A purchasing cooperative of small packaging and assembly-machine builders is tendering for a four-axis SCARA robot arm, 500 a year. Its members load machines, pack and assemble indoors, with the arm bolted to a level bed plate behind a guard. They keep machines for ten years, so wearing parts must be catalogue goods.

The arm must suit existing machines. Their bed plates have four M12 threads on 188 × 196 mm and two 8 mm dowels, 196 mm apart. Tools clamp on a round 20 mm h7 end and need 30 mm of it free. The controller's cable ends in a 24-pin round plug, made for an MS3102A 24-28P socket, and in 15- and 25-pin D-subs (IEC 60807). The tool needs eight inputs and eight outputs. Builders run their own air tubes from three 6 mm connections on the base.

After a power cut the load must stay up, and the arm must know its position without a homing run. After an emergency stop, a person must be able to let the load down by hand. Grease must not drip on the goods.

The maker is a machine-building shop with general machine tools. It cuts no gears, and its fitters have no alignment jigs.

| Need | Target or limit |
|---|---|
| Reach from the shoulder axis | 800 mm, and in to 300 mm |
| Vertical stroke | 300 mm |
| Payload at full reach | 10 kg |
| Shoulder swing | ±110° or more |
| Tool rotation | ±300° or more |
| Shoulder and elbow speed | 165 and 190°/s or more |
| Vertical and tool speed, together | 1.7 m/s and 1500°/s or more |
| Repeatability | ±0.03 mm |
| Supply; all motors together | 200 V; 1000 W |
| Mass, for two people to lift | 40 kg at most |
| Price without controller | €9,000 at most |
| Tooling | €80,000 at most |

## Design

**What 10 kg at 800 mm asks**

The payload weighs 98 N, which at full reach tilts the shoulder with 98 × 0.8 = 78 N m. With the arms' own weight I expect about 150 N m. Swinging it is the other load: 10 × 0.8² = 6.4 kg m² for the payload, to which the arms and the drive add.

Repeatability decides the gearing. At 800 mm, 0.03 mm is about 8 seconds of arc. A planetary gearbox with 3 minutes of play would let the tool wander 0.7 mm.

**Two arms and a row of drives**

The arms are 350 and 450 mm long. Equal arms of 400 mm would also reach, but the second arm carries the elbow motor, roll motor, intermediate shaft, lift motor and tool shaft in one row. These stand at 0, 117, 217, 319 and 450 mm. The last four stand on mounts 26 to 28 mm apart, and tensioning screws fill these gaps. There aren't 50 mm to give away.

Raising the whole second arm on a column would simplify the tool end. It would also roughly double the lifted weight, to about 216 N with some 12 kg of arm and drives, where a 200 W lift drive gives 169 N continuously. So only the tool shaft moves up and down.

The 1000 W divide into 400 W at the shoulder and 200 W for each other axis.

**Shoulder and elbow without play**

Both joints use bought strain-wave units of 80:1, size 32 and size 25. Each includes a crossed-roller bearing that takes the tilting moment, so no second bearing is needed above it.

- Shoulder: 1.27 N m × 80 × 0.8 = 81 N m rated and 243 N m peak. Bringing the payload alone to 187.5°/s in 0.2 s takes 6.4 × 3.27 / 0.2 = 105 N m; the rest serves the arms and the drive's own inertia. The motor then turns at 2500 rpm.
- Elbow: 0.64 × 80 × 0.8 = 41 N m rated, 122 N m peak. The motor rides on the output side, so it turns 81 times per turn of the joint: 2940 rpm at 217.5°/s.

O-rings close the reducer faces, the adapters and the motor pilots, because the goods lie underneath. Neither joint needs a brake, since gravity doesn't turn an upright axis.

**One shaft that lifts and turns**

A separate screw beside a guide column would need two shafts and a bridge between them. I use one hollow 20 mm shaft with both screw and spline tracks, and a rotary nut for each. Turning the screw nut lifts; turning both nuts rolls. No cable passes through the nuts, so nothing in the arm keeps the roll below ±360°.

The shaft is 493 mm long: 38 free for the tool, two 10 mm collars, 131 for the nuts and buffer, and 304 of travel. That is the stroke plus 2 mm to each stop.

A 40 mm lead keeps the nut at 3000 rpm for 2 m/s; a 20 mm lead would need 6000. The lift belt runs from 32 to 60 teeth, so the motor turns at 5625 rpm of its permitted 6000. Payload and shaft need 105 N, 62 % of the rated force.

The roll drive has two belt stages, 22 to 80 and 14 to 48 teeth, or 12.5:1. It gives 7 N m rated and 14 N m peak. At peak the last belt pulls 14 / 0.0382 = 367 N, hence its 5 mm pitch and 15 mm width.

Braking the screw nut alone isn't enough: 98 N × 40 mm / 2π = 0.62 N m would turn the spline nut, and the load would spiral down. Both motors therefore have brakes. The lift brake sees about 0.36 N m of its 1.27.

**Profiles, one casting and one mould**

The tooling limit decides the large pieces. The base and the first arm each keep one section from end to end, so they are 6063 extrusions, sawn and milled. In steel of the same size the first arm alone would weigh over 20 kg, half of what the whole robot may. I expect two dies to cost less than two sets of patterns and core boxes, and the closed first arm is stiff: 144 × 73 mm with 16 mm walls. The shoulder reducer's screw circle is turned by 15° in it. With a screw squarely at each side, the arm's rounded edge would leave only 0.8 mm of metal beside the thread's mouth; turned, it leaves 3 mm.

The second arm has bosses at two levels, pads and a tapering plan, which no profile gives. It is a sand casting in A356, with 2° draft, 6 mm walls and 2 mm of stock on its milled faces. It is clamped on the mill through four 5.5 mm holes in its floor. Grease could drip through them on the goods, so snap-in plugs close them. The cover is one ABS moulding with a 3 mm wall; its mould takes the largest share of the tooling money.

Panels and sheet brackets are laser-cut steel, bent where needed; the bearing holder and the screw nut's bracket are milled from aluminium. Small round pieces are turned. The large pulleys are turned from bought toothed bar, since the shop cuts no gears. Reducers, servos, the shaft with its nuts, belts and bearings are bought.

**Lining up two nuts by hand**

Both nuts run on the same shaft, and any offset between them loads the balls. The spline nut's bore and face are milled in one set-up with the pads of the screw nut's bracket. That makes them parallel. Sideways, the bracket floats 0.4 mm each way in 4.8 mm holes round M4 screws. The fitter runs the shaft through its stroke while tightening, so the shaft is the jig.

Belts are tensioned from the nose back by three M4 jack screws, each pushing one mount off its neighbour.

**Cables over the top**

Motors and wave generators fill the middle of both joints, so nothing can pass through them. A 25 mm conduit arches from the base to a sheet-steel bridge over the elbow motor. Its three trunks, 9, 7 and 6.5 mm thick, fill 43 % of a 20 mm bore. The bridge also carries the tool's socket and the brake release button.

The button takes its 24 V from the controller. With the mains off it would have none, and a hand pinned under the tool would stay pinned. Each robot therefore comes with a battery for the control cabinet: two 12 V, 1.2 Ah lead batteries in series, kept charged there, which feed the release supply through a fuse and a diode. Both brakes together draw 0.8 A, so ten minutes on the button take 0.13 Ah. The contacts that short the motors close without power, to slow the sinking load; their resistors have yet to be sized for it. The button can't lift: to free a hand, someone must hold it down and push up the tool's 105 N, or the load sinks further onto the hand. The user's instructions must say so. The batteries are catalogue goods, to be changed every three years.

The rear panel holds the controller's three sockets, and a small bracket holds the air unions. Each motor has a multi-turn absolute encoder, backed by three AA cells behind a lid on the front panel.

**Building and servicing**

The shoulder motor, its 112 mm adapter and its wave generator enter from below, through a 116 mm hole in the base's floor. The elbow reducer is screwed from inside the first arm, through an 88 mm hole that is then plugged. The elbow motor drops in from above. Spline nut, intermediate shaft, roll motor, screw nut and lift motor follow, then the harness, the cover and the end panels. Under the cover, the belts are tensioned in the gaps between the mounts. To take the cover right off, the conduit's base end must first be unplugged and drawn out, since the conduit runs through the cover.

**Check against the brief**

- Reach: met, 800 mm. Inner radius: met, 259 mm. With the shoulder past 90°, the elbow may fold toward the base only to 140°, to clear the conduit; the radius is then 289 mm.
- Stroke: met, 300 mm. Payload: the lift drive holds it at 62 % of its rated force; sag at full reach is to be tested, and the load on the crossed-roller bearings and the spline nut checked against their catalogue limits before release.
- Swing and rotation: met, ±125° and ±360°.
- Shoulder and elbow speed: met, 187.5 and 217.5°/s.
- Vertical and tool speed together: not fully shown. The lift motor turns at 5250 of its 6000 rpm, but lifting takes 0.4 N m before any acceleration, which must be compared with its torque curve at that speed. Each axis alone reaches 2 m/s and 1700°/s, but both at once would need 6160 rpm, so the controller must hold one back.
- Repeatability: to be tested.
- Supply and power: met, 200 V and 1000 W. Mass: met, 33 kg.
- Bed plate: not sure to fit. The four bolt holes lie on 188 × 196 mm, but both 8 mm dowel holes are round, so a small error in their 196 mm would keep the base from seating. One must become a slot that points at the other.
- Plugs, tool signals and air: met, with a 24-28P socket, 15- and 25-pin D-subs, 16 signal cores and three 6 mm unions. Free tool end: met, 38 mm, though the three shallow spline tracks run along it.
- Load held and position kept: met. The cells must be changed with the controller on.
- Letting the load down: met after an emergency stop, and with the mains off by the battery in the control cabinet; the sinking speed is still open.
- Grease: missed. Both reducers are sealed and the holes in the second arm's floor are plugged, but the greased shaft runs in the open above the goods. It must be enclosed below the nose in a catalogue bellows, free to turn at one end, whose folds may ask for a longer shaft; dripping is then to be tested.
- Catalogue wearing parts: missed by the shaft, whose upper thread is a special order. Belts, bearings, reducers and servos comply. The load hangs on that thread if the shaft runs down, so I'd keep it and ask the cooperative: is a shaft that the maker keeps in stock acceptable?
- Price and tooling: not costed; suppliers' quotes must be set against the €9,000 and €80,000 before release. The profiles, the single casting and the bought toothed bar serve them.

One weak spot remains. The shoulder and elbow stops suit hand and teaching speed, not a full-speed crash. The bumpers, stop block and stop screws must be resized to catch a runaway arm with 10 kg at full speed, and the shock on the reducers worked out; longer bumpers may take some of the spare swing.

The model that follows has no stronger stops, bellows or slot for the bed plate's dowel yet. All three hold up its release; the shaft's thread waits only for the cooperative's answer.

design.py (build123d, millimetres) builds the pieces and their assembly, and ends with product, the parts list, where each made piece names the folder of its shop programs. Its other words: bodies: what moves as one, the first standing still; joins: how the copies of a body hold; joints: a tree, each at 0 in the pose drawn; stops: copies that meet at the end of a range; couples: gears, screws, belts and cables; cables: drawn only; order: each copy with the way it comes from, and how far; show: about six seconds of the product at work; stands: false if it is held, hung or bolted down; mounted: what a wall, door or bench holds; yearly: how many are made in a year; spec: the ratings, loads, sizes and flows of such a product; drives: what moves each axis; tools: tool points with their payload; unit: two parts of one bought reducer or screw; tolerances: datums, sizes and fits that matter, by piece. Part 1 of 4:

FILE: design.py
"""Four-axis SCARA robot: 800 mm reach, 300 mm stroke, 10 kg payload. It works bolted down, behind a guard."""

import functools
import math

from build123d import *


# ---------------------------------------------------------------- axes
ARM1_LENGTH, ARM2_LENGTH = 350, 450
SHOULDER_RANGE, ELBOW_RANGE, ROLL_RANGE, STROKE = 125, 145, 360, 300
SHOULDER_POSE, ELBOW_POSE, LIFT_POSE = -31, 53, 277
OVERTRAVEL = 2  # from each end of the stroke to its stop
ARM1_Z, ARM2_Z = 192, 277  # undersides above the mounting face

# ---------------------------------------------------------------- fits and fasteners
FIT = 0.03  # off a spigot, in an H7 bore
SHAFT_PLAY = 0.01  # off a keyed shaft, in an H7 bore
LEAD_IN = 0.5
END_BREAK = 0.4  # chamfer on the cut edges of both extrusions
END_GAP = 0.5  # a shaft ends this far inside what its end washer clamps
PITCH = {3: 0.5, 4: 0.7, 5: 0.8, 6: 1, 8: 1.25, 12: 1.75, 20: 1, 32: 1.5}
CLEARANCE = {3: 3.4, 4: 4.5, 5: 5.5, 6: 6.6, 8: 9, 12: 13.5}  # ISO 273
COUNTERBORE = {4: 8, 5: 10, 6: 11, 8: 14}
DRILL_POINT = 140
SHEET, BEND_R = 2, 2
CLINCH = {3: (4.2, 6.3, 1.5), 4: (5.4, 7.9, 2)}  # self-clinching nuts: hole, body, height
CORD, CORD_GROOVE_W, CORD_GROOVE_DEPTH = 2, 2.7, 1.6  # O-rings

# ---------------------------------------------------------------- base
BASE_FRONT, BASE_LENGTH, BASE_H = -77, 236, 148
BASE_REAR = BASE_FRONT + BASE_LENGTH
BASE_WAIST, BASE_BULGE, BASE_SHOULDER, BASE_CORNER = 86, 93, 91, 15  # half widths, and the top's radius
BULGE_FROM, BULGE_TO, BULGE_TOP, BULGE_BLEND = 51, 73, 112, 40
FOOT_IN, FOOT_OUT, FOOT_H, FOOT_BLEND, BELLY_Z = 66, 110, 14, 3, 2
SLOT_Z, SLOT_W, SLOT_DEPTH = 101, 5, 7
FLUTE_R = 0.6
BASE_FLUTES = [23.5 + 2.5 * k for k in range(5)]
BASE_ROOM_W, BASE_FLOOR_Z, BASE_ROOF, BASE_ROOM_R, PORT_BOSS_R = 152, 12, 12, 12, 6
BOLT_PITCH, BOLT_L = (188, 196), 30
FLOOR_BOLTS = [(BASE_FRONT + BASE_LENGTH / 2 + i * BOLT_PITCH[0] / 2, j * BOLT_PITCH[1] / 2) for j in (-1, 1) for i in (-1, 1)]
FLOOR_DOWELS, FLOOR_DOWEL_D, FLOOR_DOWEL_DEPTH = [(0, -BOLT_PITCH[1] / 2), (0, BOLT_PITCH[1] / 2)], 8, 8
HATCH_D, HATCH_SIZE, HATCH_R, HATCH_T, HATCH_Z, HATCH_PLAY = 116, 124, 8, 1.5, 4.5, 1
HATCH_SCREWS = [(i * 54, j * 54) for i in (-1, 1) for j in (-1, 1)]
PANEL_W, PANEL_H, PANEL_Z, PANEL_R = 160, 137, 73.5, 6
PANEL_SCREWS = [(y, z) for y in (-73, 73) for z in (9.5, 58, 137)]
END_THREAD = 10
BASE_FITTING_X = 134
BASE_EARTH_AT = (BASE_FITTING_X, 0)  # a driver reaches it through the fitting's hole

PLATE_SIZE, PLATE_T, PLATE_SPIGOT_D, PLATE_SPIGOT_H, PLATE_RECESS, PLATE_SINK = 135, 8, 116, 8, 4, 5
PLATE_CORNER = 1.5
PLATE_PLAY = 0.2  # off the spigot: both faces are milled
PLATE_SCREWS = [(i * 57, j * 57) for i in (-1, 1) for j in (-1, 1)]
PLATE_DOWELS, PLATE_DOWEL_D, DOWEL_L = [(57, 42), (-57, -42)], 6, 16  # they take the shoulder's torque
DOWEL_SLOT_L, DOWEL_PLAY = 7, 0.02  # the second dowel stands in a slot that points at the first, so their distance may stray
SPLINE_SCREW_SINK = 5.5
BLOCK_X, BLOCK_SIZE, BLOCK_SINK = 90, (20, 100, 40), 11.5
BLOCK_SCREWS = [(0, -30), (0, 30)]

BATTERY_AT, BATTERY_FRAME, BATTERY_TUB, BATTERY_LID = (7, 54), (78, 62, 7.5), (58, 50, 11), (72, 56, 1.5)
BATTERY_SCREWS = [(i * 34, j * 20) for i in (-1, 1) for j in (-1, 1)]
LID_HOOK_X, LID_HOOK, LID_BARB = 31, (0.8, 10, 5.6), 0.4
CELL_D, CELL_L, CELL_PITCH, CELL_Z = 14.3, 50.3, 14.8, -2  # IEC R6

# rear panel, across and up; no cable fits another's socket
POWER_SOCKET_AT, POWER_SOCKET_HOLE, POWER_SOCKET_PITCH, POWER_SOCKET_TAIL = (46, 110), 35.7, 34.9, 16  # MS3102A, shell 24
DSUB_25 = dict(pins=25, male=False, flange=53, pitch=47, front=38.4, rear=41.3)  # IEC 60807 size 3, for the hand
DSUB_15 = dict(pins=15, male=True, flange=39.2, pitch=33.3, front=26, rear=27.6)  # IEC 60807 size 2, for the encoders
DSUB_REAR_H, DSUB_R, DSUB_SLOPE, DSUB_PLAY, DSUB_TAIL = 10.7, 2.6, 80, 0.65, 10
HAND_INLET_AT, ENCODER_INLET_AT = (-POWER_SOCKET_AT[0], POWER_SOCKET_AT[1]), (-12, 90)
PLUG_BRACKET = dict(width=24, foot=19, height=55, tab=46, screws=[(-6, 6), (6, 6)])
PLUG_BRACKET_Z, RECEPTACLE, RECEPTACLE_TAIL, RECEPTACLE_PLAY = 65, (17, 32, 8), (14, 29, 12), 0.2
AIR_BRACKET = dict(width=54, foot=24, height=26, tab=0, screws=[(-9, 9), (9, 9)])
AIR_BRACKET_AT, UNION_PITCH, UNION_Z, UNION_HOLE, UNION_OUT, UNION_IN, UNION_STOP = (-2, 38), 18, 16, 12.2, 10, 16, 6
EARTH_AT, EARTH_WASHER, TERMINAL_T, TERMINAL_REACH = (8, 72), (4.3, 8, 0.5), 0.8, 15  # DIN 6798 A under each lug
BOARD_AT, BOARD_SIZE, BOARD_R, BOARD_STANDOFF, STANDOFF_HOLE = (0, 39), (100, 44, 1.6), 2, 8, 4.2
BOARD_SCREWS = [(i * 45, j * 17) for i in (-1, 1) for j in (-1, 1)]
BOARD_PLUGS = {"shoulder": (30, -12), "arm": (-22, -12), "controller": (20, 12), "battery": (-31, 12)}

# ---------------------------------------------------------------- servos and reducers
MOTOR_SQUARE, MOTOR_CORNER_D, MOTOR_FLANGE, MOTOR_PILOT_D, MOTOR_PILOT_H, MOTOR_PCD = 60, 80, 7, 50, 3, 70  # 60 mm servo flange
MOTOR_SHAFT_L, SHAFT_SHOULDER, JOURNAL_D, ROTOR_D, TAIL_D, ENCODER_L = 30, 3.5, 17, 30, 8, 22
SERVO_400 = dict(length=77, shaft=14, key=5, brake=0)  # 1.27 N m
SERVO_200 = dict(length=58, shaft=11, key=4, brake=0)  # 0.64 N m
SERVO_BRAKED = dict(SERVO_200, brake=36)
KEY_L, SHORT_KEY_L, KEY_FROM_END = 16, 12, 8  # DIN 6885 A
KEY_SEAT, KEY_HUB = {3: 1.8, 4: 2.5, 5: 3}, {3: 1.4, 4: 1.8, 5: 2.3}
END_TAP = 11
PLUG_SIZES = {"motor": (9, 9), "encoder": (5, 13), "brake": (7, 11), "power": (9, 26), "hand": (11, 22)}  # a motor's three plugs each enter only their own socket
PLUG_L, PLUG_IN, PLUG_KEY, PLUG_GRIP = 14, 6, 2, 0.04
SOCKET_WALL, SOCKET_L, SOCKET_OFFSETS = 1.5, 12, {"motor": 15, "encoder": -13, "brake": 2}
VARISTOR_D, VARISTOR_T, VARISTOR_WIRE, VARISTOR_PITCH = 12, 4.5, 0.8, 7.5  # S10K25, one across each brake's coil
VARISTOR_AT, VARISTOR_CRIMP, VARISTOR_LOOP, VARISTOR_BEND = (8, -8), 5, 2.5, 1.5  # from the plug's back: its legs loop over, and the disc hangs beside the socket
WASHER_D, WASHER_T, WASHER_BOSS_D, WASHER_BOSS_H, WASHER_SINK_D = 20, 3.5, 16, 0.5, 9.2

# hat-type strain-wave units, sizes 32 and 25
SIZE_32 = dict(d=142, pcd=132, neck=110, neck_pcd=100, screw=5, h=42, ring=15, flange=4, cup=82, teeth=14)
SIZE_25 = dict(d=110, pcd=102, neck=85, neck_pcd=77, screw=4, h=34, ring=12, flange=3, cup=63, teeth=11)
RING_SCREWS, SPLINE_SCREWS, REDUCER_RATIO = 12, 16, 80
WAVE_HUB_D, WAVE_BORE, WAVE_KEY, OLDHAM_D, OLDHAM_T = 26, 14, 5, 36, 4
INPUT_D, INPUT_STEP, INPUT_REACH, RUN_OUT_D, RUN_OUT_Z = 20, 33.5, 20, 5, 25.5  # the input shaft lengthens the elbow motor's, from whose flange it is measured
SHOULDER_ADAPTER = dict(d=112, t=10, spigot=84, spigot_h=8, pcd=SIZE_32["neck_pcd"], screw=5, thread=9)
ELBOW_ADAPTER = dict(d=88, t=10, spigot=64, spigot_h=8, pcd=78, screw=4, thread=None)
ADAPTER_BORE, ADAPTER_RECESS = 30, MOTOR_PILOT_H + CORD_GROOVE_DEPTH  # an O-ring lies on the motor's pilot

# ---------------------------------------------------------------- first arm
ARM1_REAR, ARM1_CUT, ARM1_W, ARM1_H, ARM1_CORNER = -77, 486, 144, 73, 8
ARM1_FRONT = ARM1_REAR + ARM1_CUT
ARM1_FLUTES = [21.5 + 4 * k for k in range(5)]
ARM1_WALL, ARM1_ROOM_R, ARM1_SEAT, ARM1_RING_THREAD, ACCESS_D = 16, 6, 2, 10.5, 88
CAP_SCREWS = [(i * 61, j * 27) for i in (-1, 1) for j in (-1, 1)]
CAP_SETBACK = 0.5
BUMPERS, BUMPER_D, BUMPER_H = [(107, -32), (107, 32)], 30, 10
BUMPER_STUD, BUMPER_STUD_L = 12, 14
STOP_SCREWS = [(278, -15), (278, 15)]
SPARE_STOP_R, SPARE_STOP_ANGLE = 73.5, 140  # with the stop screws moved to these threads, the elbow stops at 120 degrees

# ---------------------------------------------------------------- second arm; heights from its underside
RIM_R, NOSE_R, RIM_Z, RIM_H, FLARE_H, FLARE_W = 75, 61, 60, 8, 7, 10
FRAME_DRAFT, FRAME_EDGE, FLARE_BLEND, RIM_BLEND = 2, 3, 5, 2.5
ELBOW_BOSS_R, ELBOW_BOSS_ROOT_R, ELBOW_BOSS_H, ELBOW_BOSS_BLEND = 60.5, 63.3, 11, 2
LUG_LENGTH, LUG_W, LUG_H, LUG_R = 78, 38, 9, 4
NOSE_BOSS_R, NOSE_TIP_R, NOSE_BOSS_H = 48, 40, 17
SCOOP_FROM, SCOOP_FULL, SCOOP_TO, SCOOP_DEPTH, SCOOP_H, SCOOP_SLOPE = 29, 86, 318, 10, 28, 25
BELLY_PADS = {213: (56, 80, 1.5), 390: (36, 88, 1)}  # by their place along the arm
FRAME_WALL, STOCK, DECK_Z, DECK_R, DECK_SPOT_D, RIB_T, RIB_H, RIB_X = 6, 2, 32, 62, 92, 5, 14, 163
DECK_THREAD, ARM_EARTH_AT = 7.5, (-65, 0)  # the deck roofs the reducer's grease, so these threads are blind
ROOT_R, DRAINS = 2.5, [(x, j * y) for x, y in ((118, 18), (364, 38)) for j in (-1, 1)]  # they also clamp the casting on the mill, and are then plugged against dripping grease
PAD_Z, PAD_Y, PAD_R, PAD_THREAD, RIM_THREAD, POCKET_HALF, POCKET_FROM, POCKET_R = 48, 43, 7, 12.5, 8, 49.5, 72, 8
PINION_POCKET_D, PINION_POCKET_Z = 34, 2.5
BELT_WAY_Z, IDLER_ROOM_D, IDLER_ROOM_Z = 5, 86, 25  # milled, so that the casting's scatter can't reach the spline belt or a flange
NUT_D, NUT_FLANGE_D, NUT_FLANGE_T, NUT_RING_L, NUT_PCD, NUT_HUB_D, NUT_BODY_D, NUT_SPOT_D = 56, 72, 6, 15, 64, 43.5, 35, 82  # size 20 rotary nuts
SPLINE_NUT = dict(length=63, hub=12, pcd=36)
SCREW_NUT = dict(length=48, hub=10, pcd=31)
GREASE_D, GREASE_Z, GREASE_TURN = 6, 24, -60
BUFFER_T, NUT_THREAD = 6, 9

SHAFT_D, SHAFT_BORE, SHAFT_LENGTH, SHAFT_Z = 20, 14, 493, 159  # tool end 20 h7
SHAFT_LEAD, SHAFT_STARTS, SHAFT_PLAIN, GROOVE_R, GROOVE_DEPTH, HELIX_START = 40, 2, 52, 1.6, 1, 50
SPLINE_GROOVES, SPLINE_R, SPLINE_DEPTH, SPLINE_START = 3, 1.2, 0.7, 72
COLLAR_D, COLLAR_T, COLLAR_Z, COLLAR_SLIT, COLLAR_SCREW_X, COLLAR_SEAT, COLLAR_TURN = 40, 10, 38, 1.5, 14, 6, 205
TOP_THREAD_L = 12  # M20 x 1 on the shaft's upper end: the shaft and its load hang on it if they run down, and the collar's clamp only locks it

# timing belts, with their pulleys' round grooves
GT3 = dict(name="3GT", pitch=3, line=0.38, back=1.2, depth=1.14, root=0.85, tip=0.25)
GT5 = dict(name="5GT", pitch=5, line=0.57, back=1.5, depth=1.93, root=1.44, tip=0.42)
TOOTH_FLANK = 10
# The shafts are upright, so each large pulley has a flange underneath; the spline belt spans over eight of its pinion's diameters, so its pulley has one on top as well
SMALL_FLANGE, LARGE_FLANGE, FLANGE_FLARE = (50, 62), (68, 80), (2, 10)  # bore and outside; the rim's width, and the angle at which it leans away from the belt
STAKE_H, STAKE_W = 0.5, 0.6  # the lip that is rolled over a flange
LIFT_BELT = dict(GT3, small=32, large=60, length=402, width=9, z=30, flange=SMALL_FLANGE)
ROLL_BELT = dict(GT3, small=22, large=80, length=360, width=9, z=30, flange=LARGE_FLANGE)
SPLINE_BELT = dict(GT5, small=14, large=48, length=625, width=15, z=9, flange=LARGE_FLANGE)
PULLEY_W, PULLEY_PILOT, PULLEY_WEB, PULLEY_HOLE, SCREW_PULLEY_RECESS, SPLINE_PULLEY_RECESS = 12, 8, 3, 21, 42, 50
SMALL_HUB_D, SET_SCREW_Z, FLANGE_T, FLANGE_H, BELT_PLAY = 22, 8, 1, 2.5, 0.5
PINION_BORE, PINION_KEY, PINION_COLLAR = 10, 3, (16, 2)
PINION_D, PINION_SEAT, PINION_RELIEF = 12, 12.005, (11.4, 2)  # the seat is ground to 12 k5
IDLER_HUB_D, IDLER_NECK_D, IDLER_NECK_H, IDLER_HOLES = 22, 18, 1, (6, 14, 46)
BEARING_D, BEARING_W, BEARING_RING_D, SPACER_L, LIP_D, LIP_T = 32, 10, 18.4, 30, 28, 2  # 6201
INNER_SPACER, OUTER_SPACER, PULLEY_SPACER, SPACER_EDGE = (12.1, 17.5), (28, 31.9), (11.1, 17.5), 0.3
SPACER_BAND = 0.02  # plus or minus, on the length of both bearing spacers
HOLDER_FOOT_T, HOLDER_D, RETAINER_PCD, RETAINER_THREAD = 8, 52, 42, 9.5
HOLDER_H = LIP_T + 2 * BEARING_W + SPACER_L
MOTOR_MOUNT, HOLDER_MOUNT = dict(length=66, pitch=44), dict(length=82, pitch=60)
MOUNT_W, MOUNT_R, MOUNT_T, MOUNT_HOLE, TENSION = 98, 6, 4, 50.2, 5
JACK_L, JACK_HEAD, JACK_Z, JACK_THREAD = 35, (7, 2.8), 4, 16  # ISO 4017 M4, screwed out against a motor plate's edge and locked by a nut
M4_NUT = (4, 7, 3.2)  # ISO 4032
BRACKET_R, BRACKET_REAR, BRACKET_CORNER, BRACKET_SCREW_R, BRACKET_SCREW_ANGLE, BRACKET_PAD_R = 49, 70, 6, 45, 45, 5
BRACKET_REAR_SCREWS = [(-62, -PAD_Y), (-62, PAD_Y)]
BRACKET_HOLE = 4.8  # ISO 273 coarse: the bracket floats 0.4 each way, and the shaft itself lines the screw nut up with the spline nut

# ---------------------------------------------------------------- cover; heights from the rim
COVER_WALL, COVER_DRAFT, COVER_STEP, COVER_EDGE, COVER_BLEND = 3, 2, 12, 5, 2
BLOCK_H = 132
SKIRT_LINE, SKIRT_BEND, SKIRT_CREST = [(520, 11), (178, 27), (162, 44), (131, BLOCK_H)], 20, 8
HUMP_H, HUMP_R, HUMP_CREST, HUMP_REAR, HUMP_EDGE, HUMP_CORNER = 149.5, 435, 200, 81, 12, 22
TOWER_H, TOWER_R, TOWER_EDGE, TOWER_BLEND, TOWER_HOLE = 149, 31, 4, 3, 42
NOTCH_R, NOTCH_IN, NOTCH_PAD, NOTCH_BLEND, NOTCH_X, NOTCH_ANGLE = 4.2, 5, 2, 1.5, 232, 36
NOTCH_HOLE, NOTCH_SLOT_L = 3.6, 4.6  # ISO 273 coarse; the side ones are slots along the arm, for the moulding's shrinkage
GATE_X, GATE_W, GATE_RELIEF = 190, 2.2, (10, 0.7)  # the gate lies under the rim, and its scar stands in a spot face of the frame: diameter and depth
WELL_X, WELL, WELL_R, WINDOW, WINDOW_R = 20, (114, 88, 9), 14, (98, 60), 8
WELL_SCREWS = [(x, y) for x in (-10, 56) for y in (-37, 37)]
ARM_FITTING_X = 16

# bridge over the elbow motor
BRIDGE_H = BLOCK_H - WELL[2] - COVER_WALL
BRIDGE_HALF, BRIDGE_FOOT, BRIDGE_TOP_X, BRIDGE_FOOT_X, BRIDGE_STRAIGHT = 54, 68, (-34, 78), (-6, 66), 16
BRIDGE_WINDOW, BRIDGE_WINDOW_R = (44, 64), 10
BRIDGE_SCREWS = [(x, y) for x in (5, 55) for y in (-63, 63)]
HAND_SOCKET_X, RELEASE_AT, RELEASE_TAG_PITCH = 61, (-20, 0), 3

CONDUIT_D, FITTING_THREAD, FITTING_HOLE, FITTING_H, FITTING_BORE, FERRULE = 25, 32, 32.5, 28.5, 23, (28, 10)
FITTING_TAIL, FITTING_NUT, JACKET_END = 20, (41, 7), 13  # both fittings stand in plain holes, and only their locknuts turn
TRUNKS, GRIP_L = {"power": (9, 4.8, 90), "hand": (7, 5.8, 215), "encoder": (6.5, 6, 325)}, 12  # each cable in the conduit: diameter, and its lane's radius and angle
CONDUIT_ARCH = [(0, 411, 88), (69, 624, 52), (250, 720, 0), (410, 664, -43)]  # along its span, height, slope

# ---------------------------------------------------------------- sizes that follow
LOW = (Align.CENTER, Align.CENTER, Align.MIN)
HIGH = (Align.CENTER, Align.CENTER, Align.MAX)
OVER = Rot(180, 0, 0)
SIDE_SLOPE = math.degrees(math.asin((RIM_R - NOSE_R) / ARM2_LENGTH))
LIFT_STOPS = [-LIFT_POSE - OVERTRAVEL, STROKE - LIFT_POSE + OVERTRAVEL]
SHOULDER_SEAT_Z = BASE_H + PLATE_T - PLATE_RECESS
SHOULDER_MOTOR_Z = BASE_H - PLATE_SPIGOT_H - SHOULDER_ADAPTER["t"]
ELBOW_SEAT_Z = ARM1_Z + ARM1_H - ARM1_SEAT - ARM2_Z
ELBOW_RING_Z = ELBOW_SEAT_Z + SIZE_25["h"]
ELBOW_MOTOR_Z = DECK_Z + ELBOW_ADAPTER["t"]
BELT_MOTOR_Z = PAD_Z + MOUNT_T
SCREW_NUT_TOP = PAD_Z - NUT_FLANGE_T - SCREW_NUT["hub"] + SCREW_NUT["length"]
FLANGE_SEAT = FLANGE_T + STAKE_H
PULLEY_Z, SPLINE_PULLEY_Z = [belt["z"] - BELT_PLAY - FLANGE_SEAT for belt in (LIFT_BELT, SPLINE_BELT)]
SPLINE_PULLEY_W = SPLINE_BELT["width"] + 2 * (BELT_PLAY + FLANGE_SEAT)
SPLINE_PILOT = NUT_FLANGE_T + SPLINE_NUT["hub"] - SPLINE_PULLEY_Z
PINION_Z, PINION_W = SPLINE_BELT["z"] - BELT_PLAY - FLANGE_T, SPLINE_BELT["width"] + 2 * (BELT_PLAY + FLANGE_T)
PINION_L = PAD_Z + HOLDER_H - PINION_Z - END_GAP
IDLER_Z = PINION_Z + PINION_W + PINION_COLLAR[1]
MOTOR_KEY_Z = MOTOR_SHAFT_L - KEY_FROM_END - KEY_L / 2
WAVE_SEAT = MOTOR_SHAFT_L + END_GAP
INPUT_END = MOTOR_SHAFT_L + INPUT_REACH
INPUT_KEY_Z = (INPUT_STEP + INPUT_END) / 2
IDLER_KEY_Z = IDLER_Z + PINION_RELIEF[1] + LEAD_IN + KEY_L / 2
MOTOR_PULLEY_END = BELT_MOTOR_Z - LIFT_BELT["z"] + BELT_PLAY + FLANGE_T
PULLEY_SPACER_L = WAVE_SEAT - MOTOR_PULLEY_END
RECEPTACLE_Y = POWER_SOCKET_AT[1] - PLUG_BRACKET_Z


def tan(degrees):
    return math.tan(math.radians(degrees))


def polar(r, degrees):
    return r * math.cos(math.radians(degrees)), r * math.sin(math.radians(degrees))


def circle_of(pcd, count, start=0):
    return [polar(pcd / 2, start + 360 * k / count) for k in range(count)]


def pitch_r(belt, pulley):
    return belt[pulley] * belt["pitch"] / math.tau


def tip_r(belt, pulley):
    return pitch_r(belt, pulley) - belt["line"]


def mount_screws(mount):
    return [(i * mount["pitch"] / 2, j * PAD_Y) for i in (-1, 1) for j in (-1, 1)]


def dsub_screws(size):
    return [(-size["pitch"] / 2, 0), (size["pitch"] / 2, 0)]


def centres(belt):
    """Distance between the two pulleys of a stock belt."""
    small, large = pitch_r(belt, "small"), pitch_r(belt, "large")
    free = belt["length"] - math.pi * (small + large)
    return round((free + math.sqrt(free**2 - 8 * (large - small) ** 2)) / 4, 1)


LIFT_X = ARM2_LENGTH - centres(LIFT_BELT)
IDLER_X = ARM2_LENGTH - centres(SPLINE_BELT)
ROLL_X = IDLER_X - centres(ROLL_BELT)
MOTOR_SCREWS = circle_of(MOTOR_PCD, 4, 45)
PADS = [(x + dx, y) for x, mount in ((ROLL_X, MOTOR_MOUNT), (IDLER_X, HOLDER_MOUNT), (LIFT_X, MOTOR_MOUNT)) for dx, y in mount_screws(mount)]
HOLDER_JACKS = [Pos(i * HOLDER_MOUNT["length"] / 2, 0, JACK_Z) * Rot(0, i * 90, 0) for i in (-1, 1)]
BRACKET_JACK = Pos(-BRACKET_REAR, 0, JACK_Z) * Rot(0, -90, 0)
STOP_THREADS = STOP_SCREWS + [(ARM1_LENGTH + x, y) for x, y in (polar(SPARE_STOP_R, j * SPARE_STOP_ANGLE) for j in (-1, 1))]
BRACKET_SCREWS = [polar(BRACKET_SCREW_R, j * BRACKET_SCREW_ANGLE) for j in (-1, 1)] + BRACKET_REAR_SCREWS
SHOULDER_SHORT_SCREWS = [p for k, p in enumerate(circle_of(SIZE_32["neck_pcd"], SPLINE_SCREWS)) if k % 4]
POWER_SOCKET_SCREWS = [(i * POWER_SOCKET_PITCH / 2, j * POWER_SOCKET_PITCH / 2) for i in (-1, 1) for j in (-1, 1)]
LANES = {name: polar(r, angle) for name, (_, r, angle) in TRUNKS.items()}
PLUG_BRACKETS_AT = [(at[0], PLUG_BRACKET_Z) for at in (POWER_SOCKET_AT, HAND_INLET_AT)]
AIR_BRACKET_PLACE = Pos(*AIR_BRACKET_AT) * Rot(0, 0, -90)
UNION_PLACES = [Pos(k * UNION_PITCH, AIR_BRACKET["foot"], UNION_Z) * Rot(-90, 0, 0) for k in (-1, 0, 1)]
DOWEL_SLOT = Pos(*PLATE_DOWELS[1]) * Rot(0, 0, math.degrees(math.atan2(*PLATE_DOWELS[0][::-1])))
SIDES = [Rot(0, 0, -j * SIDE_SLOPE) for j in (-1, 1)]
NOTCHES = [Pos(ARM2_LENGTH, 0) * Rot(0, 0, j * NOTCH_ANGLE) * Pos(NOSE_R - NOTCH_IN, 0) for j in (-1, 1)]
NOTCHES += [side * Pos(NOTCH_X, j * (RIM_R - NOTCH_IN)) * Rot(0, 0, j * 90) for j, side in zip((-1, 1), SIDES)]
GATE_PLACE = SIDES[0] * Pos(GATE_X, -RIM_R)
GATE_AT = tuple((GATE_PLACE * Pos(0, GATE_W / 2)).position)[:2]


# ---------------------------------------------------------------- features
def lathe_section(*points):
    """Half a section, as (radius, height), to revolve about z."""
    with BuildSketch(Plane.XZ) as section:
        with BuildLine():
            Polyline(*points, close=True)
        make_face()
    return section.sketch


class Drilled(BasePartObject):
    """A hole of one half section, down from each location."""

    def __init__(self, *points):
        rim = Wire.make_polygon([(r, 0, z) for r, z in ((0, points[0][1]), *points)])
        super().__init__(Solid.revolve(Face(rim), 360, Axis.Z), mode=Mode.SUBTRACT)


def tap_drill(size):
    return round(size - PITCH[size] + 0.01, 1)


def tap_drill_depth(size, depth):
    return depth + 2 * PITCH[size]


def plain_hole(d, depth):
    Drilled((d / 2, 0), (d / 2, -depth), (0, -depth))


def seat(d, depth):
    """A bore with its lead-in."""
    Drilled((d / 2 + LEAD_IN, 0), (d / 2, -LEAD_IN), (d / 2, -depth), (0, -depth))


def tapped_hole(size, depth):
    """A blind thread, with its deeper tap drill."""
    core, floor = tap_drill(size) / 2, tap_drill_depth(size, depth)
    Drilled((size / 2, 0), (size / 2, -depth), (core, -depth), (core, -floor), (0, -floor - core / tan(DRILL_POINT / 2)))


def dowel_hole(d, depth):
    """A blind reamed hole, drilled 1 deeper."""
    core = d / 2 - 0.1
    Drilled((d / 2 + LEAD_IN, 0), (d / 2, -LEAD_IN), (d / 2, -depth), (core, -depth), (core, -depth - 1), (0, -depth - 1 - core / tan(DRILL_POINT / 2)))


def counterbored_hole(size, sink, depth):
    head, shank = COUNTERBORE[size] / 2, CLEARANCE[size] / 2
    Drilled((head, 0), (head, -sink), (shank, -sink), (shank, -depth), (0, -depth))


def from_above(z, points=((0, 0),)):
    return Locations(*[Pos(x, y, z) for x, y in points])


def from_below(z, points=((0, 0),)):
    return Locations(*[Pos(x, y, z) * OVER for x, y in points])


def shifted(points, by):
    return [(x + by[0], y + by[1]) for x, y in points]


def upright(part):
    return [f for f in part.faces() if abs(f.normal_at().Z) < 1e-6]


def end_edges(part):
    """The outline of both ends of a profile that runs along x."""
    return [e for f in part.faces().filter_by(Axis.X) for e in f.outer_wire().edges()]


def roof_edges(part):
    """Where drafted walls meet what roofs them."""
    walls = [f for f in part.faces() if abs(f.normal_at().Z - math.sin(math.radians(COVER_DRAFT))) < 1e-3]
    roof = [e for f in part.faces() if f.normal_at().Z > 0.1 for e in f.edges()]
    return [e for f in walls for e in f.edges() if e in roof]


def oval(rear_r, nose_r, length=ARM2_LENGTH):
    """Two circles and their tangents: the second arm's plan, or a belt's."""
    slope = math.degrees(math.asin((rear_r - nose_r) / length))
    (ax, ay), (bx, by) = polar(rear_r, 90 - slope), polar(nose_r, 90 - slope)
    with BuildSketch() as plan:
        with BuildLine():
            Line((ax, -ay), (length + bx, -by))
            ThreePointArc((length + bx, -by), (length + nose_r, 0), (length + bx, by))
            Line((length + bx, by), (ax, ay))
            ThreePointArc((ax, ay), (-rear_r, 0), (ax, -ay))
        make_face()
    return plan.sketch


def arm_plan(inset, z=0):
    return Pos(0, 0, z) * oval(RIM_R - inset, NOSE_R - inset)


def pulley_section(belt, pulley):
    """A timing pulley's teeth: grooves with a round root, between rounded tips."""
    tip, teeth = tip_r(belt, pulley), belt[pulley]
    back, waist = polar(belt["root"], 90 + TOOTH_FLANK)
    flank = tip - belt["depth"] + belt["root"] + back
    mouth = waist + belt["depth"] * tan(TOOTH_FLANK)
    with BuildSketch() as groove:
        with BuildLine():
            Polyline((flank, -waist), (flank + belt["depth"], -mouth), (flank + belt["depth"], mouth), (flank, waist))
            ThreePointArc((flank, waist), (tip - belt["depth"], 0), (flank, -waist))
        make_face()
    with BuildSketch() as section:
        Circle(tip)
        with PolarLocations(0, teeth):
            add(groove.sketch, mode=Mode.SUBTRACT)
        fillet([v for v in section.vertices() if math.hypot(v.X, v.Y) > tip - belt["tip"] / 2], belt["tip"])
    return section.sketch


def flange_seat(belt):
    """The step that a flange sits on, up from the teeth's end face. A roller sinks a groove in it, which spreads its edge over the flange."""
    r, top = belt["flange"][0] / 2, FLANGE_SEAT
    with BuildPart() as step:
        revolve(lathe_section((0, 0), (r, 0), (r, FLANGE_T), (r + STAKE_W, FLANGE_T), (r + STAKE_W, top), (r - STAKE_W, top), (r - 2 * STAKE_W, top - STAKE_H), (r - 3 * STAKE_W, top), (0, top)))
    return step.part


def keyway(bore, key, z, length):
    with Locations((0, 0, z)):
        Box(bore / 2 + KEY_HUB[key], key, length, align=(Align.MIN, Align.CENTER, Align.MIN), mode=Mode.SUBTRACT)


def key_slot(shaft, key, z, length=KEY_L):
    with BuildSketch(Plane((shaft / 2 - KEY_SEAT[key], 0, z), (0, 0, 1), (1, 0, 0))) as slot:
        SlotOverall(length, key)
    return slot.sketch


def d_shell(length, height, r):
    """The D of a D-sub connector, by its sizes over all."""
    with BuildSketch() as outline:
        Trapezoid(length + 2 * r * (1 / tan(DSUB_SLOPE / 2) - 1), height, DSUB_SLOPE)
        fillet(outline.vertices(), r)
    return outline.sketch


def dsub_cutout(size):
    """The opening for a D-sub that is mounted from the front, with a slot to each screw."""
    with BuildSketch() as cutout:
        add(d_shell(size["rear"] + 2 * DSUB_PLAY, DSUB_REAR_H + 2 * DSUB_PLAY, DSUB_R + DSUB_PLAY))
        SlotCenterToCenter(size["pitch"], CLEARANCE[3])
    return cutout.sketch


def bracket_section(size):
    """An angle of sheet, its foot along y; a tab turns its top outward again."""
    foot, height, tab = size["foot"], size["height"], size["tab"]
    top = [(foot, height - SHEET), (foot + tab, height - SHEET), (foot + tab, height)] if tab else [(foot, height)]
    with BuildSketch(Plane.YZ) as section:
        Polygon((0, 0), (foot, 0), *top, (foot - SHEET, height), (foot - SHEET, SHEET), (0, SHEET), align=None)
        corner = lambda y, z: section.vertices().sort_by_distance((y, z, 0))[0]
        fillet([corner(foot, 0)] + [corner(foot - SHEET, height)] * bool(tab), BEND_R + SHEET)
        fillet([corner(foot - SHEET, SHEET)] + [corner(foot, height - SHEET)] * bool(tab), BEND_R)
    return section.sketch


# ---------------------------------------------------------------- base
def base_section():
    with BuildSketch() as section:
        with BuildLine():
            Polyline((0, BELLY_Z), (FOOT_IN, BELLY_Z), (FOOT_IN, 0), (FOOT_OUT, 0), (FOOT_OUT, FOOT_H), (BASE_WAIST, FOOT_H), (BASE_WAIST, BULGE_FROM),
                     (BASE_BULGE, BULGE_TO), (BASE_BULGE, BULGE_TOP), (BASE_SHOULDER, BASE_H), (0, BASE_H), close=True)
        make_face()
        corner = lambda x, y: section.vertices().sort_by_distance((x, y, 0))[0]
        fillet([corner(BASE_WAIST, BULGE_FROM), corner(BASE_BULGE, BULGE_TO), corner(BASE_BULGE, BULGE_TOP)], BULGE_BLEND)
        fillet(corner(BASE_SHOULDER, BASE_H), BASE_CORNER)
        fillet([corner(FOOT_OUT, 0), corner(FOOT_OUT, FOOT_H)], 1)
        fillet(corner(BASE_WAIST, FOOT_H), FOOT_BLEND)
        with Locations((BASE_BULGE, SLOT_Z)):
            RectangleRounded(2 * SLOT_DEPTH, SLOT_W, 0.8, mode=Mode.SUBTRACT)
        with Locations(*[(BASE_WAIST, z) for z in BASE_FLUTES]):
            Circle(FLUTE_R, mode=Mode.SUBTRACT)
        mirror(about=Plane.YZ)
        with Locations((0, BASE_FLOOR_Z)):
            RectangleRounded(BASE_ROOM_W, BASE_H - BASE_ROOF - BASE_FLOOR_Z, BASE_ROOM_R, align=(Align.CENTER, Align.MIN), mode=Mode.SUBTRACT)
        with Locations(*PANEL_SCREWS[1::3]):
            SlotCenterToCenter(PORT_BOSS_R / 3, 2 * PORT_BOSS_R)
    return section.sketch


def make_base():
    with BuildPart() as base:
        extrude(Plane.YZ.offset(BASE_FRONT) * base_section(), BASE_LENGTH, dir=(1, 0, 0))
        chamfer(end_edges(base), END_BREAK)
        with from_above(BASE_H):
            seat(PLATE_SPIGOT_D, BASE_ROOF)
        for size, points in ((6, PLATE_SCREWS), (8, shifted(BLOCK_SCREWS, (BLOCK_X, 0)))):
            with from_above(BASE_H, points):
                plain_hole(size, BASE_ROOF)
        with from_above(BASE_H, [(BASE_FITTING_X, 0)]):
            seat(FITTING_HOLE, BASE_ROOF)
        with from_above(BASE_H, PLATE_DOWELS):
            dowel_hole(PLATE_DOWEL_D, DOWEL_L / 2)
        with from_below(0, FLOOR_BOLTS):
            plain_hole(CLEARANCE[12], FOOT_H)
        with from_below(0, FLOOR_DOWELS):
            dowel_hole(FLOOR_DOWEL_D, FLOOR_DOWEL_DEPTH)
        with BuildSketch():
            RectangleRounded(HATCH_SIZE + 2 * HATCH_PLAY, HATCH_SIZE + 2 * HATCH_PLAY, HATCH_R + HATCH_PLAY)
        extrude(amount=HATCH_Z, mode=Mode.SUBTRACT)
        chamfer(base.edges(Select.LAST).group_by(Axis.Z)[0], END_BREAK)
        with from_below(0):
            plain_hole(HATCH_D, BASE_FLOOR_Z)
        with from_below(0, [*HATCH_SCREWS, BASE_EARTH_AT]):
            plain_hole(4, BASE_FLOOR_Z)
        with Locations(FRONT_FACE, REAR_FACE), from_above(0, PANEL_SCREWS):
            tapped_hole(4, END_THREAD)
    return base.part


def panel_outline():
    with BuildSketch() as outline:
        with Locations((0, PANEL_Z)):
            RectangleRounded(PANEL_W, PANEL_H, PANEL_R)
        with Locations(*PANEL_SCREWS):
            Circle(CLEARANCE[4] / 2, mode=Mode.SUBTRACT)
    return outline.sketch


def make_front_panel():
    with BuildPart() as panel:
        extrude(panel_outline(), SHEET)
        with BuildSketch():
            with Locations(BATTERY_AT):
                RectangleRounded(BATTERY_TUB[0] + 1, BATTERY_TUB[1] + 1, 1)
                with Locations(*BATTERY_SCREWS):
                    Circle(CLEARANCE[3] / 2)
        extrude(amount=SHEET, mode=Mode.SUBTRACT)
    return panel.part


def make_rear_panel():
    with BuildPart() as panel:
        extrude(panel_outline(), SHEET)
        with BuildSketch():
            with Locations(POWER_SOCKET_AT):
                Circle(POWER_SOCKET_HOLE / 2)
                with Locations(*POWER_SOCKET_SCREWS):
                    Circle(CLEARANCE[3] / 2)
            for at, size in ((HAND_INLET_AT, DSUB_25), (ENCODER_INLET_AT, DSUB_15)):
                with Locations(at):
                    add(dsub_cutout(size))
            with Locations(*PLUG_BRACKETS_AT), Locations(*PLUG_BRACKET["screws"]):
                Circle(CLEARANCE[3] / 2)
            with Locations(AIR_BRACKET_PLACE), Locations(*AIR_BRACKET["screws"]):
                Circle(CLINCH[3][0] / 2)
            with Locations(EARTH_AT):
                Circle(CLEARANCE[4] / 2)
            with Locations(*shifted(BOARD_SCREWS, BOARD_AT)):
                Circle(STANDOFF_HOLE / 2)
        extrude(amount=SHEET, mode=Mode.SUBTRACT)
    return panel.part


def make_plug_bracket():
    """Holds a receptacle behind its socket on the rear panel, for the conduit's harness to plug into."""
    with BuildPart() as bracket:
        extrude(bracket_section(PLUG_BRACKET), PLUG_BRACKET["width"] / 2, both=True)
        with from_above(SHEET, PLUG_BRACKET["screws"]):
            plain_hole(CLINCH[3][0], SHEET)
        with from_above(PLUG_BRACKET["height"], [(0, RECEPTACLE_Y)]):
            Box(RECEPTACLE_TAIL[0] + RECEPTACLE_PLAY, RECEPTACLE_TAIL[1] + RECEPTACLE_PLAY, SHEET, align=HIGH, mode=Mode.SUBTRACT)
    return bracket.part


def make_air_bracket():
    with BuildPart() as bracket:
        extrude(bracket_section(AIR_BRACKET), AIR_BRACKET["width"] / 2, both=True)
        with from_above(SHEET, AIR_BRACKET["screws"]):
            plain_hole(CLEARANCE[3], SHEET)
        with Locations(*UNION_PLACES):
            plain_hole(UNION_HOLE, SHEET)
    return bracket.part


def make_hatch():
    with BuildPart() as hatch:
        with BuildSketch():
            RectangleRounded(HATCH_SIZE, HATCH_SIZE, HATCH_R)
            with Locations(*HATCH_SCREWS):
                Circle(CLEARANCE[4] / 2, mode=Mode.SUBTRACT)
        extrude(amount=HATCH_T)
    return hatch.part


def plate_outline():
    with BuildSketch() as outline:
        Rectangle(PLATE_SIZE, PLATE_SIZE)
        chamfer(outline.vertices(), PLATE_CORNER)
    return outline.sketch


def dowel_slot():
    with BuildSketch() as slot:
        with Locations(DOWEL_SLOT):
            SlotOverall(DOWEL_SLOT_L, PLATE_DOWEL_D + DOWEL_PLAY)
    return slot.sketch


def make_shoulder_plate():
    with BuildPart() as plate:
        extrude(plate_outline(), PLATE_T)
        Cylinder((PLATE_SPIGOT_D - PLATE_PLAY) / 2, PLATE_SPIGOT_H, align=HIGH)
        chamfer(plate.edges().group_by(Axis.Z)[0] + plate.edges().group_by(Axis.Z)[-1], LEAD_IN)
        with from_above(PLATE_T):
            seat(SIZE_32["neck"], PLATE_RECESS)
        with from_below(-PLATE_SPIGOT_H):
            seat(SHOULDER_ADAPTER["spigot"], PLATE_SPIGOT_H + PLATE_T)
        with from_below(-PLATE_SPIGOT_H, SHOULDER_SHORT_SCREWS):
            counterbored_hole(5, SPLINE_SCREW_SINK, PLATE_SPIGOT_H + PLATE_T)
        with from_below(-PLATE_SPIGOT_H, circle_of(SHOULDER_ADAPTER["pcd"], 4)):
            plain_hole(CLEARANCE[5], PLATE_SPIGOT_H + PLATE_T)
        with from_below(0, PLATE_DOWELS[:1]):
            seat(PLATE_DOWEL_D, PLATE_T)
        extrude(dowel_slot(), PLATE_T, mode=Mode.SUBTRACT)
        chamfer(plate.edges(Select.LAST).group_by(Axis.Z)[0], LEAD_IN)
        with from_above(PLATE_T, PLATE_SCREWS):
            counterbored_hole(6, PLATE_SINK, PLATE_T)
    return plate.part


def make_stop_block():
    with BuildPart() as block:
        Box(*BLOCK_SIZE, align=LOW)
        chamfer(block.edges().group_by(Axis.Z)[-1], LEAD_IN)
        with from_above(BLOCK_SIZE[2], BLOCK_SCREWS):
            counterbored_hole(8, BLOCK_SINK, BLOCK_SIZE[2])
    return block.part


def make_battery_board():
    with BuildPart() as board:
        with BuildSketch():
            RectangleRounded(*BOARD_SIZE[:2], BOARD_R)
            with Locations(*BOARD_SCREWS):
                Circle(3.2 / 2, mode=Mode.SUBTRACT)
        extrude(amount=BOARD_SIZE[2])
    return board.part


# ---------------------------------------------------------------- joints 1 and 2
def adapter_groove(size):
    """Root radius, and the two heights, of the O-ring groove in an adapter's spigot."""
    middle = size["t"] + size["spigot_h"] / 2
    return size["spigot"] / 2 - CORD_GROOVE_DEPTH, middle - CORD_GROOVE_W / 2, middle + CORD_GROOVE_W / 2


def motor_adapter(size):
    r, spigot, top, c = size["d"] / 2, (size["spigot"] - FIT) / 2, size["t"] + size["spigot_h"], LEAD_IN
    root, low, high = adapter_groove(size)
    with BuildPart() as adapter:
        revolve(lathe_section((ADAPTER_BORE / 2, 0), (r - c, 0), (r, c), (r, size["t"] - c), (r - c, size["t"]), (spigot, size["t"]), (spigot, low), (root, low),
                              (root, high), (spigot, high), (spigot, top - c), (spigot - c, top), (ADAPTER_BORE / 2, top)))
        with from_below(0):
            seat(MOTOR_PILOT_D, ADAPTER_RECESS)
        with from_below(0, circle_of(size["pcd"], 4)):
            plain_hole(CLEARANCE[size["screw"]], size["t"])
        with from_below(0, MOTOR_SCREWS):
            tapped_hole(4, size["thread"]) if size["thread"] else plain_hole(4, size["t"])
    return adapter.part


def make_shoulder_adapter():
    return motor_adapter(SHOULDER_ADAPTER)


def make_elbow_adapter():
    return motor_adapter(ELBOW_ADAPTER)


def make_input_shaft():
    """A sleeve on the elbow motor's shaft and key, with a keyed stub for the wave generator. The blind keyway runs out into a cross hole."""
    r, stub, hole, c = INPUT_D / 2, (WAVE_BORE - SHAFT_PLAY) / 2, CLEARANCE[4] / 2, LEAD_IN
    with BuildPart() as shaft:
        revolve(lathe_section((hole, SHAFT_SHOULDER), (r - c, SHAFT_SHOULDER), (r, SHAFT_SHOULDER + c), (r, INPUT_STEP), (stub, INPUT_STEP), (stub, INPUT_END - c), (stub - c, INPUT_END), (hole, INPUT_END)))
        with from_below(SHAFT_SHOULDER):
            dowel_hole(SERVO_200["shaft"], WAVE_SEAT - SHAFT_SHOULDER)
        keyway(SERVO_200["shaft"], SERVO_200["key"], 0, RUN_OUT_Z)
        with Locations(Pos(r, 0, RUN_OUT_Z) * Rot(0, 90, 0)):
            plain_hole(RUN_OUT_D, r)
        extrude(key_slot(WAVE_BORE, WAVE_KEY, INPUT_KEY_Z, SHORT_KEY_L), WAVE_KEY, mode=Mode.SUBTRACT)
    return shaft.part


def make_end_washer():
    r, hole = WASHER_D / 2, CLEARANCE[4] / 2
    with BuildPart() as washer:
        revolve(lathe_section((hole, 0), (WASHER_BOSS_D / 2, 0), (WASHER_BOSS_D / 2, WASHER_BOSS_H), (r, WASHER_BOSS_H), (r, WASHER_T - LEAD_IN), (r - LEAD_IN, WASHER_T),
                              (WASHER_SINK_D / 2, WASHER_T), (hole, WASHER_T - WASHER_SINK_D / 2 + hole)))
    return washer.part


def arm1_section():
    with BuildSketch() as section:
        with Locations((0, ARM1_H / 2)):
            RectangleRounded(ARM1_W, ARM1_H, ARM1_CORNER)
            RectangleRounded(ARM1_W - 2 * ARM1_WALL, ARM1_H - 2 * ARM1_WALL, ARM1_ROOM_R, mode=Mode.SUBTRACT)
        with Locations(*[(j * ARM1_W / 2, z) for j in (-1, 1) for z in ARM1_FLUTES]):
            Circle(FLUTE_R, mode=Mode.SUBTRACT)
    return section.sketch


def make_first_arm():
    elbow = (ARM1_LENGTH, 0)
    with BuildPart() as arm:
        extrude(Plane.YZ.offset(ARM1_REAR) * arm1_section(), ARM1_CUT, dir=(1, 0, 0))
        chamfer(end_edges(arm), END_BREAK)
        with from_below(0):
            seat(SIZE_32["d"], ARM1_SEAT)
        with from_below(ARM1_SEAT, circle_of(SIZE_32["pcd"], RING_SCREWS, 15)):  # clear of the rounded edges
            tapped_hole(5, ARM1_RING_THREAD)
        with from_below(0, BUMPERS):
            plain_hole(BUMPER_STUD, ARM1_WALL)
        with from_below(0, [elbow]):
            seat(ACCESS_D, ARM1_WALL)
        with from_above(ARM1_H, [elbow]):
            seat(SIZE_25["neck"], ARM1_SEAT)
        with from_above(ARM1_H, shifted(circle_of(SIZE_25["neck_pcd"], SPLINE_SCREWS), elbow)):
            plain_hole(CLEARANCE[4], ARM1_WALL)
        with from_above(ARM1_H, STOP_THREADS):
            seat(8, ARM1_WALL + ARM1_ROOM_R)
        with Locations(*ARM1_ENDS), from_above(0, CAP_SCREWS):
            tapped_hole(4, END_THREAD)
    return arm.part


def make_arm_cap():
    with BuildPart() as cap:
        with BuildSketch():
            RectangleRounded(ARM1_W - 2 * CAP_SETBACK, ARM1_H - 2 * CAP_SETBACK, ARM1_CORNER - CAP_SETBACK)
            with Locations(*CAP_SCREWS):
                Circle(CLEARANCE[4] / 2, mode=Mode.SUBTRACT)
        extrude(amount=SHEET)
    return cap.part


# ---------------------------------------------------------------- second arm
def scoop(grow):
    """The steps along the frame's left and right sides, each square to its side; grown by the wall, what backs them."""
    skin = RIM_R - FLARE_W - (RIM_Z - RIM_H - FLARE_H) * tan(FRAME_DRAFT)
    floor, out = skin - SCOOP_DEPTH - grow, skin + 4
    ramp = SCOOP_DEPTH / (SCOOP_FULL - SCOOP_FROM)
    top = SCOOP_H + grow - SCOOP_DEPTH * tan(SCOOP_SLOPE)
    with BuildPart() as step:
        with BuildSketch():
            Polygon((SCOOP_FULL, floor), (SCOOP_TO + grow, floor), (SCOOP_TO + grow, out), (SCOOP_FULL - (out - floor) / ramp, out), align=None)
        extrude(amount=PAD_Z, both=True)
        draft([f for f in upright(step) if f.normal_at().Y < 0.5 and f.normal_at().X < 0.5], Plane.XY, FRAME_DRAFT)
        draft([f for f in upright(step) if f.normal_at().X > 0.5], Plane.XY, FRAME_DRAFT)
        with BuildSketch(Plane.YZ):
            Polygon((floor - 5, -ELBOW_BOSS_H), (out, -ELBOW_BOSS_H), (out, top + (out - floor) * tan(SCOOP_SLOPE)), (floor - 5, top - 5 * tan(SCOOP_SLOPE)), align=None)
        extrude(amount=ARM2_LENGTH, both=True, mode=Mode.INTERSECT)
        fillet([e for e in step.edges() if e.center().Y < out - 0.1 and e.center().Z > 1 - ELBOW_BOSS_H], 2.5 + grow / 2)
    left = SIDES[1] * step.part
    return [left, left.mirror(Plane.XZ)]

@functools.cache
def frame_outside():
    """The casting's outside, with stock on the rim and under both bosses."""
    flare_z = RIM_Z - RIM_H - FLARE_H
    with BuildPart() as body:
        extrude(arm_plan(FLARE_W), flare_z)
        draft(upright(body), Plane.XY.offset(flare_z), -FRAME_DRAFT)
        fillet(body.edges().group_by(Axis.Z)[0], FRAME_EDGE)
        extrude(arm_plan(FLARE_W, flare_z), FLARE_H, taper=-math.degrees(math.atan2(FLARE_W - RIM_H * tan(FRAME_DRAFT), FLARE_H)))
        extrude(body.faces().sort_by(Axis.Z)[-1], RIM_H + STOCK, taper=-FRAME_DRAFT)
        for z, radius in ((flare_z, FLARE_BLEND), (RIM_Z - RIM_H, RIM_BLEND)):
            fillet(body.edges().filter_by_position(Axis.Z, z - 0.1, z + 0.1), radius)
        add(scoop(0), mode=Mode.SUBTRACT)
        low = -ELBOW_BOSS_H - STOCK
        revolve(lathe_section((0, low), (ELBOW_BOSS_R, low), (ELBOW_BOSS_ROOT_R, FRAME_EDGE), (0, FRAME_EDGE)))
        fillet(body.edges(Select.NEW), ELBOW_BOSS_BLEND)
        with BuildSketch() as lug:
            with Locations((LUG_LENGTH, 0)):
                RectangleRounded(LUG_W, LUG_W, LUG_R, align=(Align.MAX, Align.CENTER))
        extrude(amount=-LUG_H, taper=FRAME_DRAFT)
        for x, (length, width, height) in BELLY_PADS.items():
            with BuildSketch():
                with Locations((x, 0)):
                    RectangleRounded(length, width, 6)
            extrude(amount=-height, taper=10)
        with BuildPart(mode=Mode.PRIVATE) as nose:
            lean = (NOSE_BOSS_R - NOSE_TIP_R) / NOSE_BOSS_H
            revolve(lathe_section((0, -NOSE_BOSS_H - STOCK), (NOSE_TIP_R - STOCK * lean, -NOSE_BOSS_H - STOCK), (NOSE_BOSS_R + 1, -2), (NOSE_BOSS_R + 1.2, FRAME_EDGE), (0, FRAME_EDGE)))
        with Locations((ARM2_LENGTH, 0)):
            add(nose.part)
    return body.part


def rooted(tops, height):
    """Bosses or ribs, drafted down from their tops and filleted into the tray's floor."""
    with BuildPart() as bosses:
        extrude(Pos(0, 0, height) * tops, -height, taper=-FRAME_DRAFT)
        Box(3 * ARM2_LENGTH, 3 * RIM_R, FRAME_WALL, align=LOW)
        fillet(bosses.edges(Select.NEW).filter_by_position(Axis.Z, FRAME_WALL - 0.1, FRAME_WALL + 0.1), ROOT_R)
    return bosses.part


@functools.cache
def frame_room():
    """What the core leaves free inside the casting: the tray, less its deck, pads and ribs."""
    with BuildPart() as room:
        extrude(arm_plan(FLARE_W + FRAME_WALL, FRAME_WALL), RIM_Z + STOCK - FRAME_WALL)
        draft(upright(room), Plane.XY.offset(RIM_Z - RIM_H - FLARE_H), -FRAME_DRAFT)
        fillet(room.edges().group_by(Axis.Z)[0], FRAME_EDGE)
        add(scoop(FRAME_WALL), mode=Mode.SUBTRACT)
        with BuildSketch(mode=Mode.PRIVATE) as deck:
            Circle(DECK_R)
        with BuildSketch(mode=Mode.PRIVATE) as pads:
            with Locations(*[Pos(x, y) * Rot(0, 0, math.copysign(90, y)) for x, y in PADS + shifted(BRACKET_REAR_SCREWS, (ARM2_LENGTH, 0))]), Locations((PAD_R * 2, 0)):
                SlotCenterToCenter(PAD_R * 4, PAD_R * 2)
            with Locations(*[Pos(ARM2_LENGTH, 0) * Rot(0, 0, j * BRACKET_SCREW_ANGLE) for j in (-1, 1)]), Locations((BRACKET_SCREW_R + BRACKET_PAD_R, 0)):
                SlotCenterToCenter(BRACKET_PAD_R * 2, BRACKET_PAD_R * 2)
        with BuildSketch(mode=Mode.PRIVATE) as ribs:
            with Locations((RIB_X, 0)):
                Rectangle(RIB_T, 2 * RIM_R)
                Rectangle(RIB_X, RIB_T, align=(Align.MAX, Align.CENTER))
            fillet(ribs.vertices().filter_by_position(Axis.Y, -RIB_T, RIB_T).group_by(Axis.X)[-1], 2 * FRAME_EDGE)
        for tops, height in ((deck, DECK_Z + STOCK), (pads, PAD_Z + STOCK), (ribs, RIB_H)):
            add(rooted(tops.sketch, height), mode=Mode.SUBTRACT)
    return room.part


def frame_cored_holes():
    """The elbow's pocket and the two bores, as cast."""
    pocket, deck, nose, d = SIZE_25["d"] / 2 - STOCK, ELBOW_ADAPTER["spigot"] / 2 - STOCK, NUT_D / 2 - STOCK, tan(FRAME_DRAFT)
    low, roof = -ELBOW_BOSS_H - STOCK, ELBOW_RING_Z - STOCK
    with BuildPart() as elbow:
        revolve(lathe_section((0, low), (pocket, low), (pocket - (roof - low) * d, roof), (deck, roof), (deck - (DECK_Z + STOCK - roof) * d, DECK_Z + STOCK), (0, DECK_Z + STOCK)))
    with BuildPart() as nut:
        low = -NOSE_BOSS_H - STOCK
        with Locations((ARM2_LENGTH, 0, low)):
            Cone(nose, nose - (FRAME_WALL - low) * d, FRAME_WALL - low, align=LOW)
    return [elbow.part, nut.part]


def pad_pocket():
    with BuildSketch(Plane.XY.offset(PAD_Z)) as pocket:
        with Locations((POCKET_FROM, 0)):
            Rectangle(ARM2_LENGTH - POCKET_FROM, 2 * POCKET_HALF, align=(Align.MIN, Align.CENTER))
        fillet(pocket.vertices().group_by(Axis.X)[0], POCKET_R)
        with Locations((ARM2_LENGTH, 0)):
            Circle(POCKET_HALF)
    return pocket.sketch


def belt_way():
    """Round the spline belt, from the pinion's pocket to the spline nut's."""
    return Pos(IDLER_X, 0, BELT_WAY_Z) * oval(PINION_POCKET_D / 2, NUT_SPOT_D / 2, centres(SPLINE_BELT))


def make_second_arm():
    """The rim is the datum. It is cut in one set-up with the spline nut's bore and face and the pads of the screw nut's bracket; the elbow's seats are cut with the frame lying on it."""
    nose = (ARM2_LENGTH, 0)
    with BuildPart() as frame:
        add(frame_outside())
        add(frame_room(), mode=Mode.SUBTRACT)
        split(bisect_by=Plane.XY.offset(RIM_Z), keep=Keep.BOTTOM)
        # faces and seats, from below
        with from_below(-NOSE_BOSS_H - STOCK, [nose]):
            plain_hole(2 * NOSE_BOSS_R, STOCK)
        with from_below(-ELBOW_BOSS_H - STOCK):
            plain_hole(2 * RIM_R, STOCK)
        with from_below(0, DRAINS):
            plain_hole(CLEARANCE[5], FRAME_WALL)
        with from_below(-ELBOW_BOSS_H):
            seat(SIZE_25["d"], ELBOW_BOSS_H + ELBOW_RING_Z)
        with from_below(ELBOW_RING_Z, circle_of(SIZE_25["pcd"], RING_SCREWS, 15)):
            plain_hole(4, DECK_Z + STOCK - ELBOW_RING_Z)
        with from_below(-NOSE_BOSS_H, shifted(circle_of(NUT_PCD, 6), nose)):
            plain_hole(CLEARANCE[4], NOSE_BOSS_H)
        # from above
        extrude(pad_pocket(), RIM_Z - PAD_Z, mode=Mode.SUBTRACT)
        with from_above(DECK_Z + STOCK):
            plain_hole(DECK_SPOT_D, STOCK)
        with from_above(DECK_Z):
            seat(ELBOW_ADAPTER["spigot"], DECK_Z - ELBOW_RING_Z)
        with from_above(DECK_Z, circle_of(ELBOW_ADAPTER["pcd"], 4)):
            tapped_hole(4, DECK_THREAD)
        with from_above(PAD_Z, [nose]):
            plain_hole(NUT_SPOT_D, PAD_Z)
        with from_above(FRAME_WALL, [(IDLER_X, 0)]):
            plain_hole(PINION_POCKET_D, FRAME_WALL - PINION_POCKET_Z)
        extrude(belt_way(), PAD_Z, dir=(0, 0, 1), mode=Mode.SUBTRACT)
        with from_above(PAD_Z, [(IDLER_X, 0)]):
            plain_hole(IDLER_ROOM_D, PAD_Z - IDLER_ROOM_Z)
        with from_above(0, [nose]):
            seat(NUT_D, NOSE_BOSS_H)
        with from_above(PAD_Z, PADS):
            tapped_hole(5, PAD_THREAD)
        with from_above(PAD_Z, shifted(BRACKET_SCREWS, nose)):
            tapped_hole(4, PAD_THREAD)
        with from_above(RIM_Z, [*BRIDGE_SCREWS, ARM_EARTH_AT]):
            tapped_hole(4, RIM_THREAD)
        with from_above(RIM_Z, [tuple(n.position)[:2] for n in NOTCHES]):
            tapped_hole(3, RIM_THREAD)
        with from_above(RIM_Z, [GATE_AT]):
            plain_hole(*GATE_RELIEF)
    return frame.part
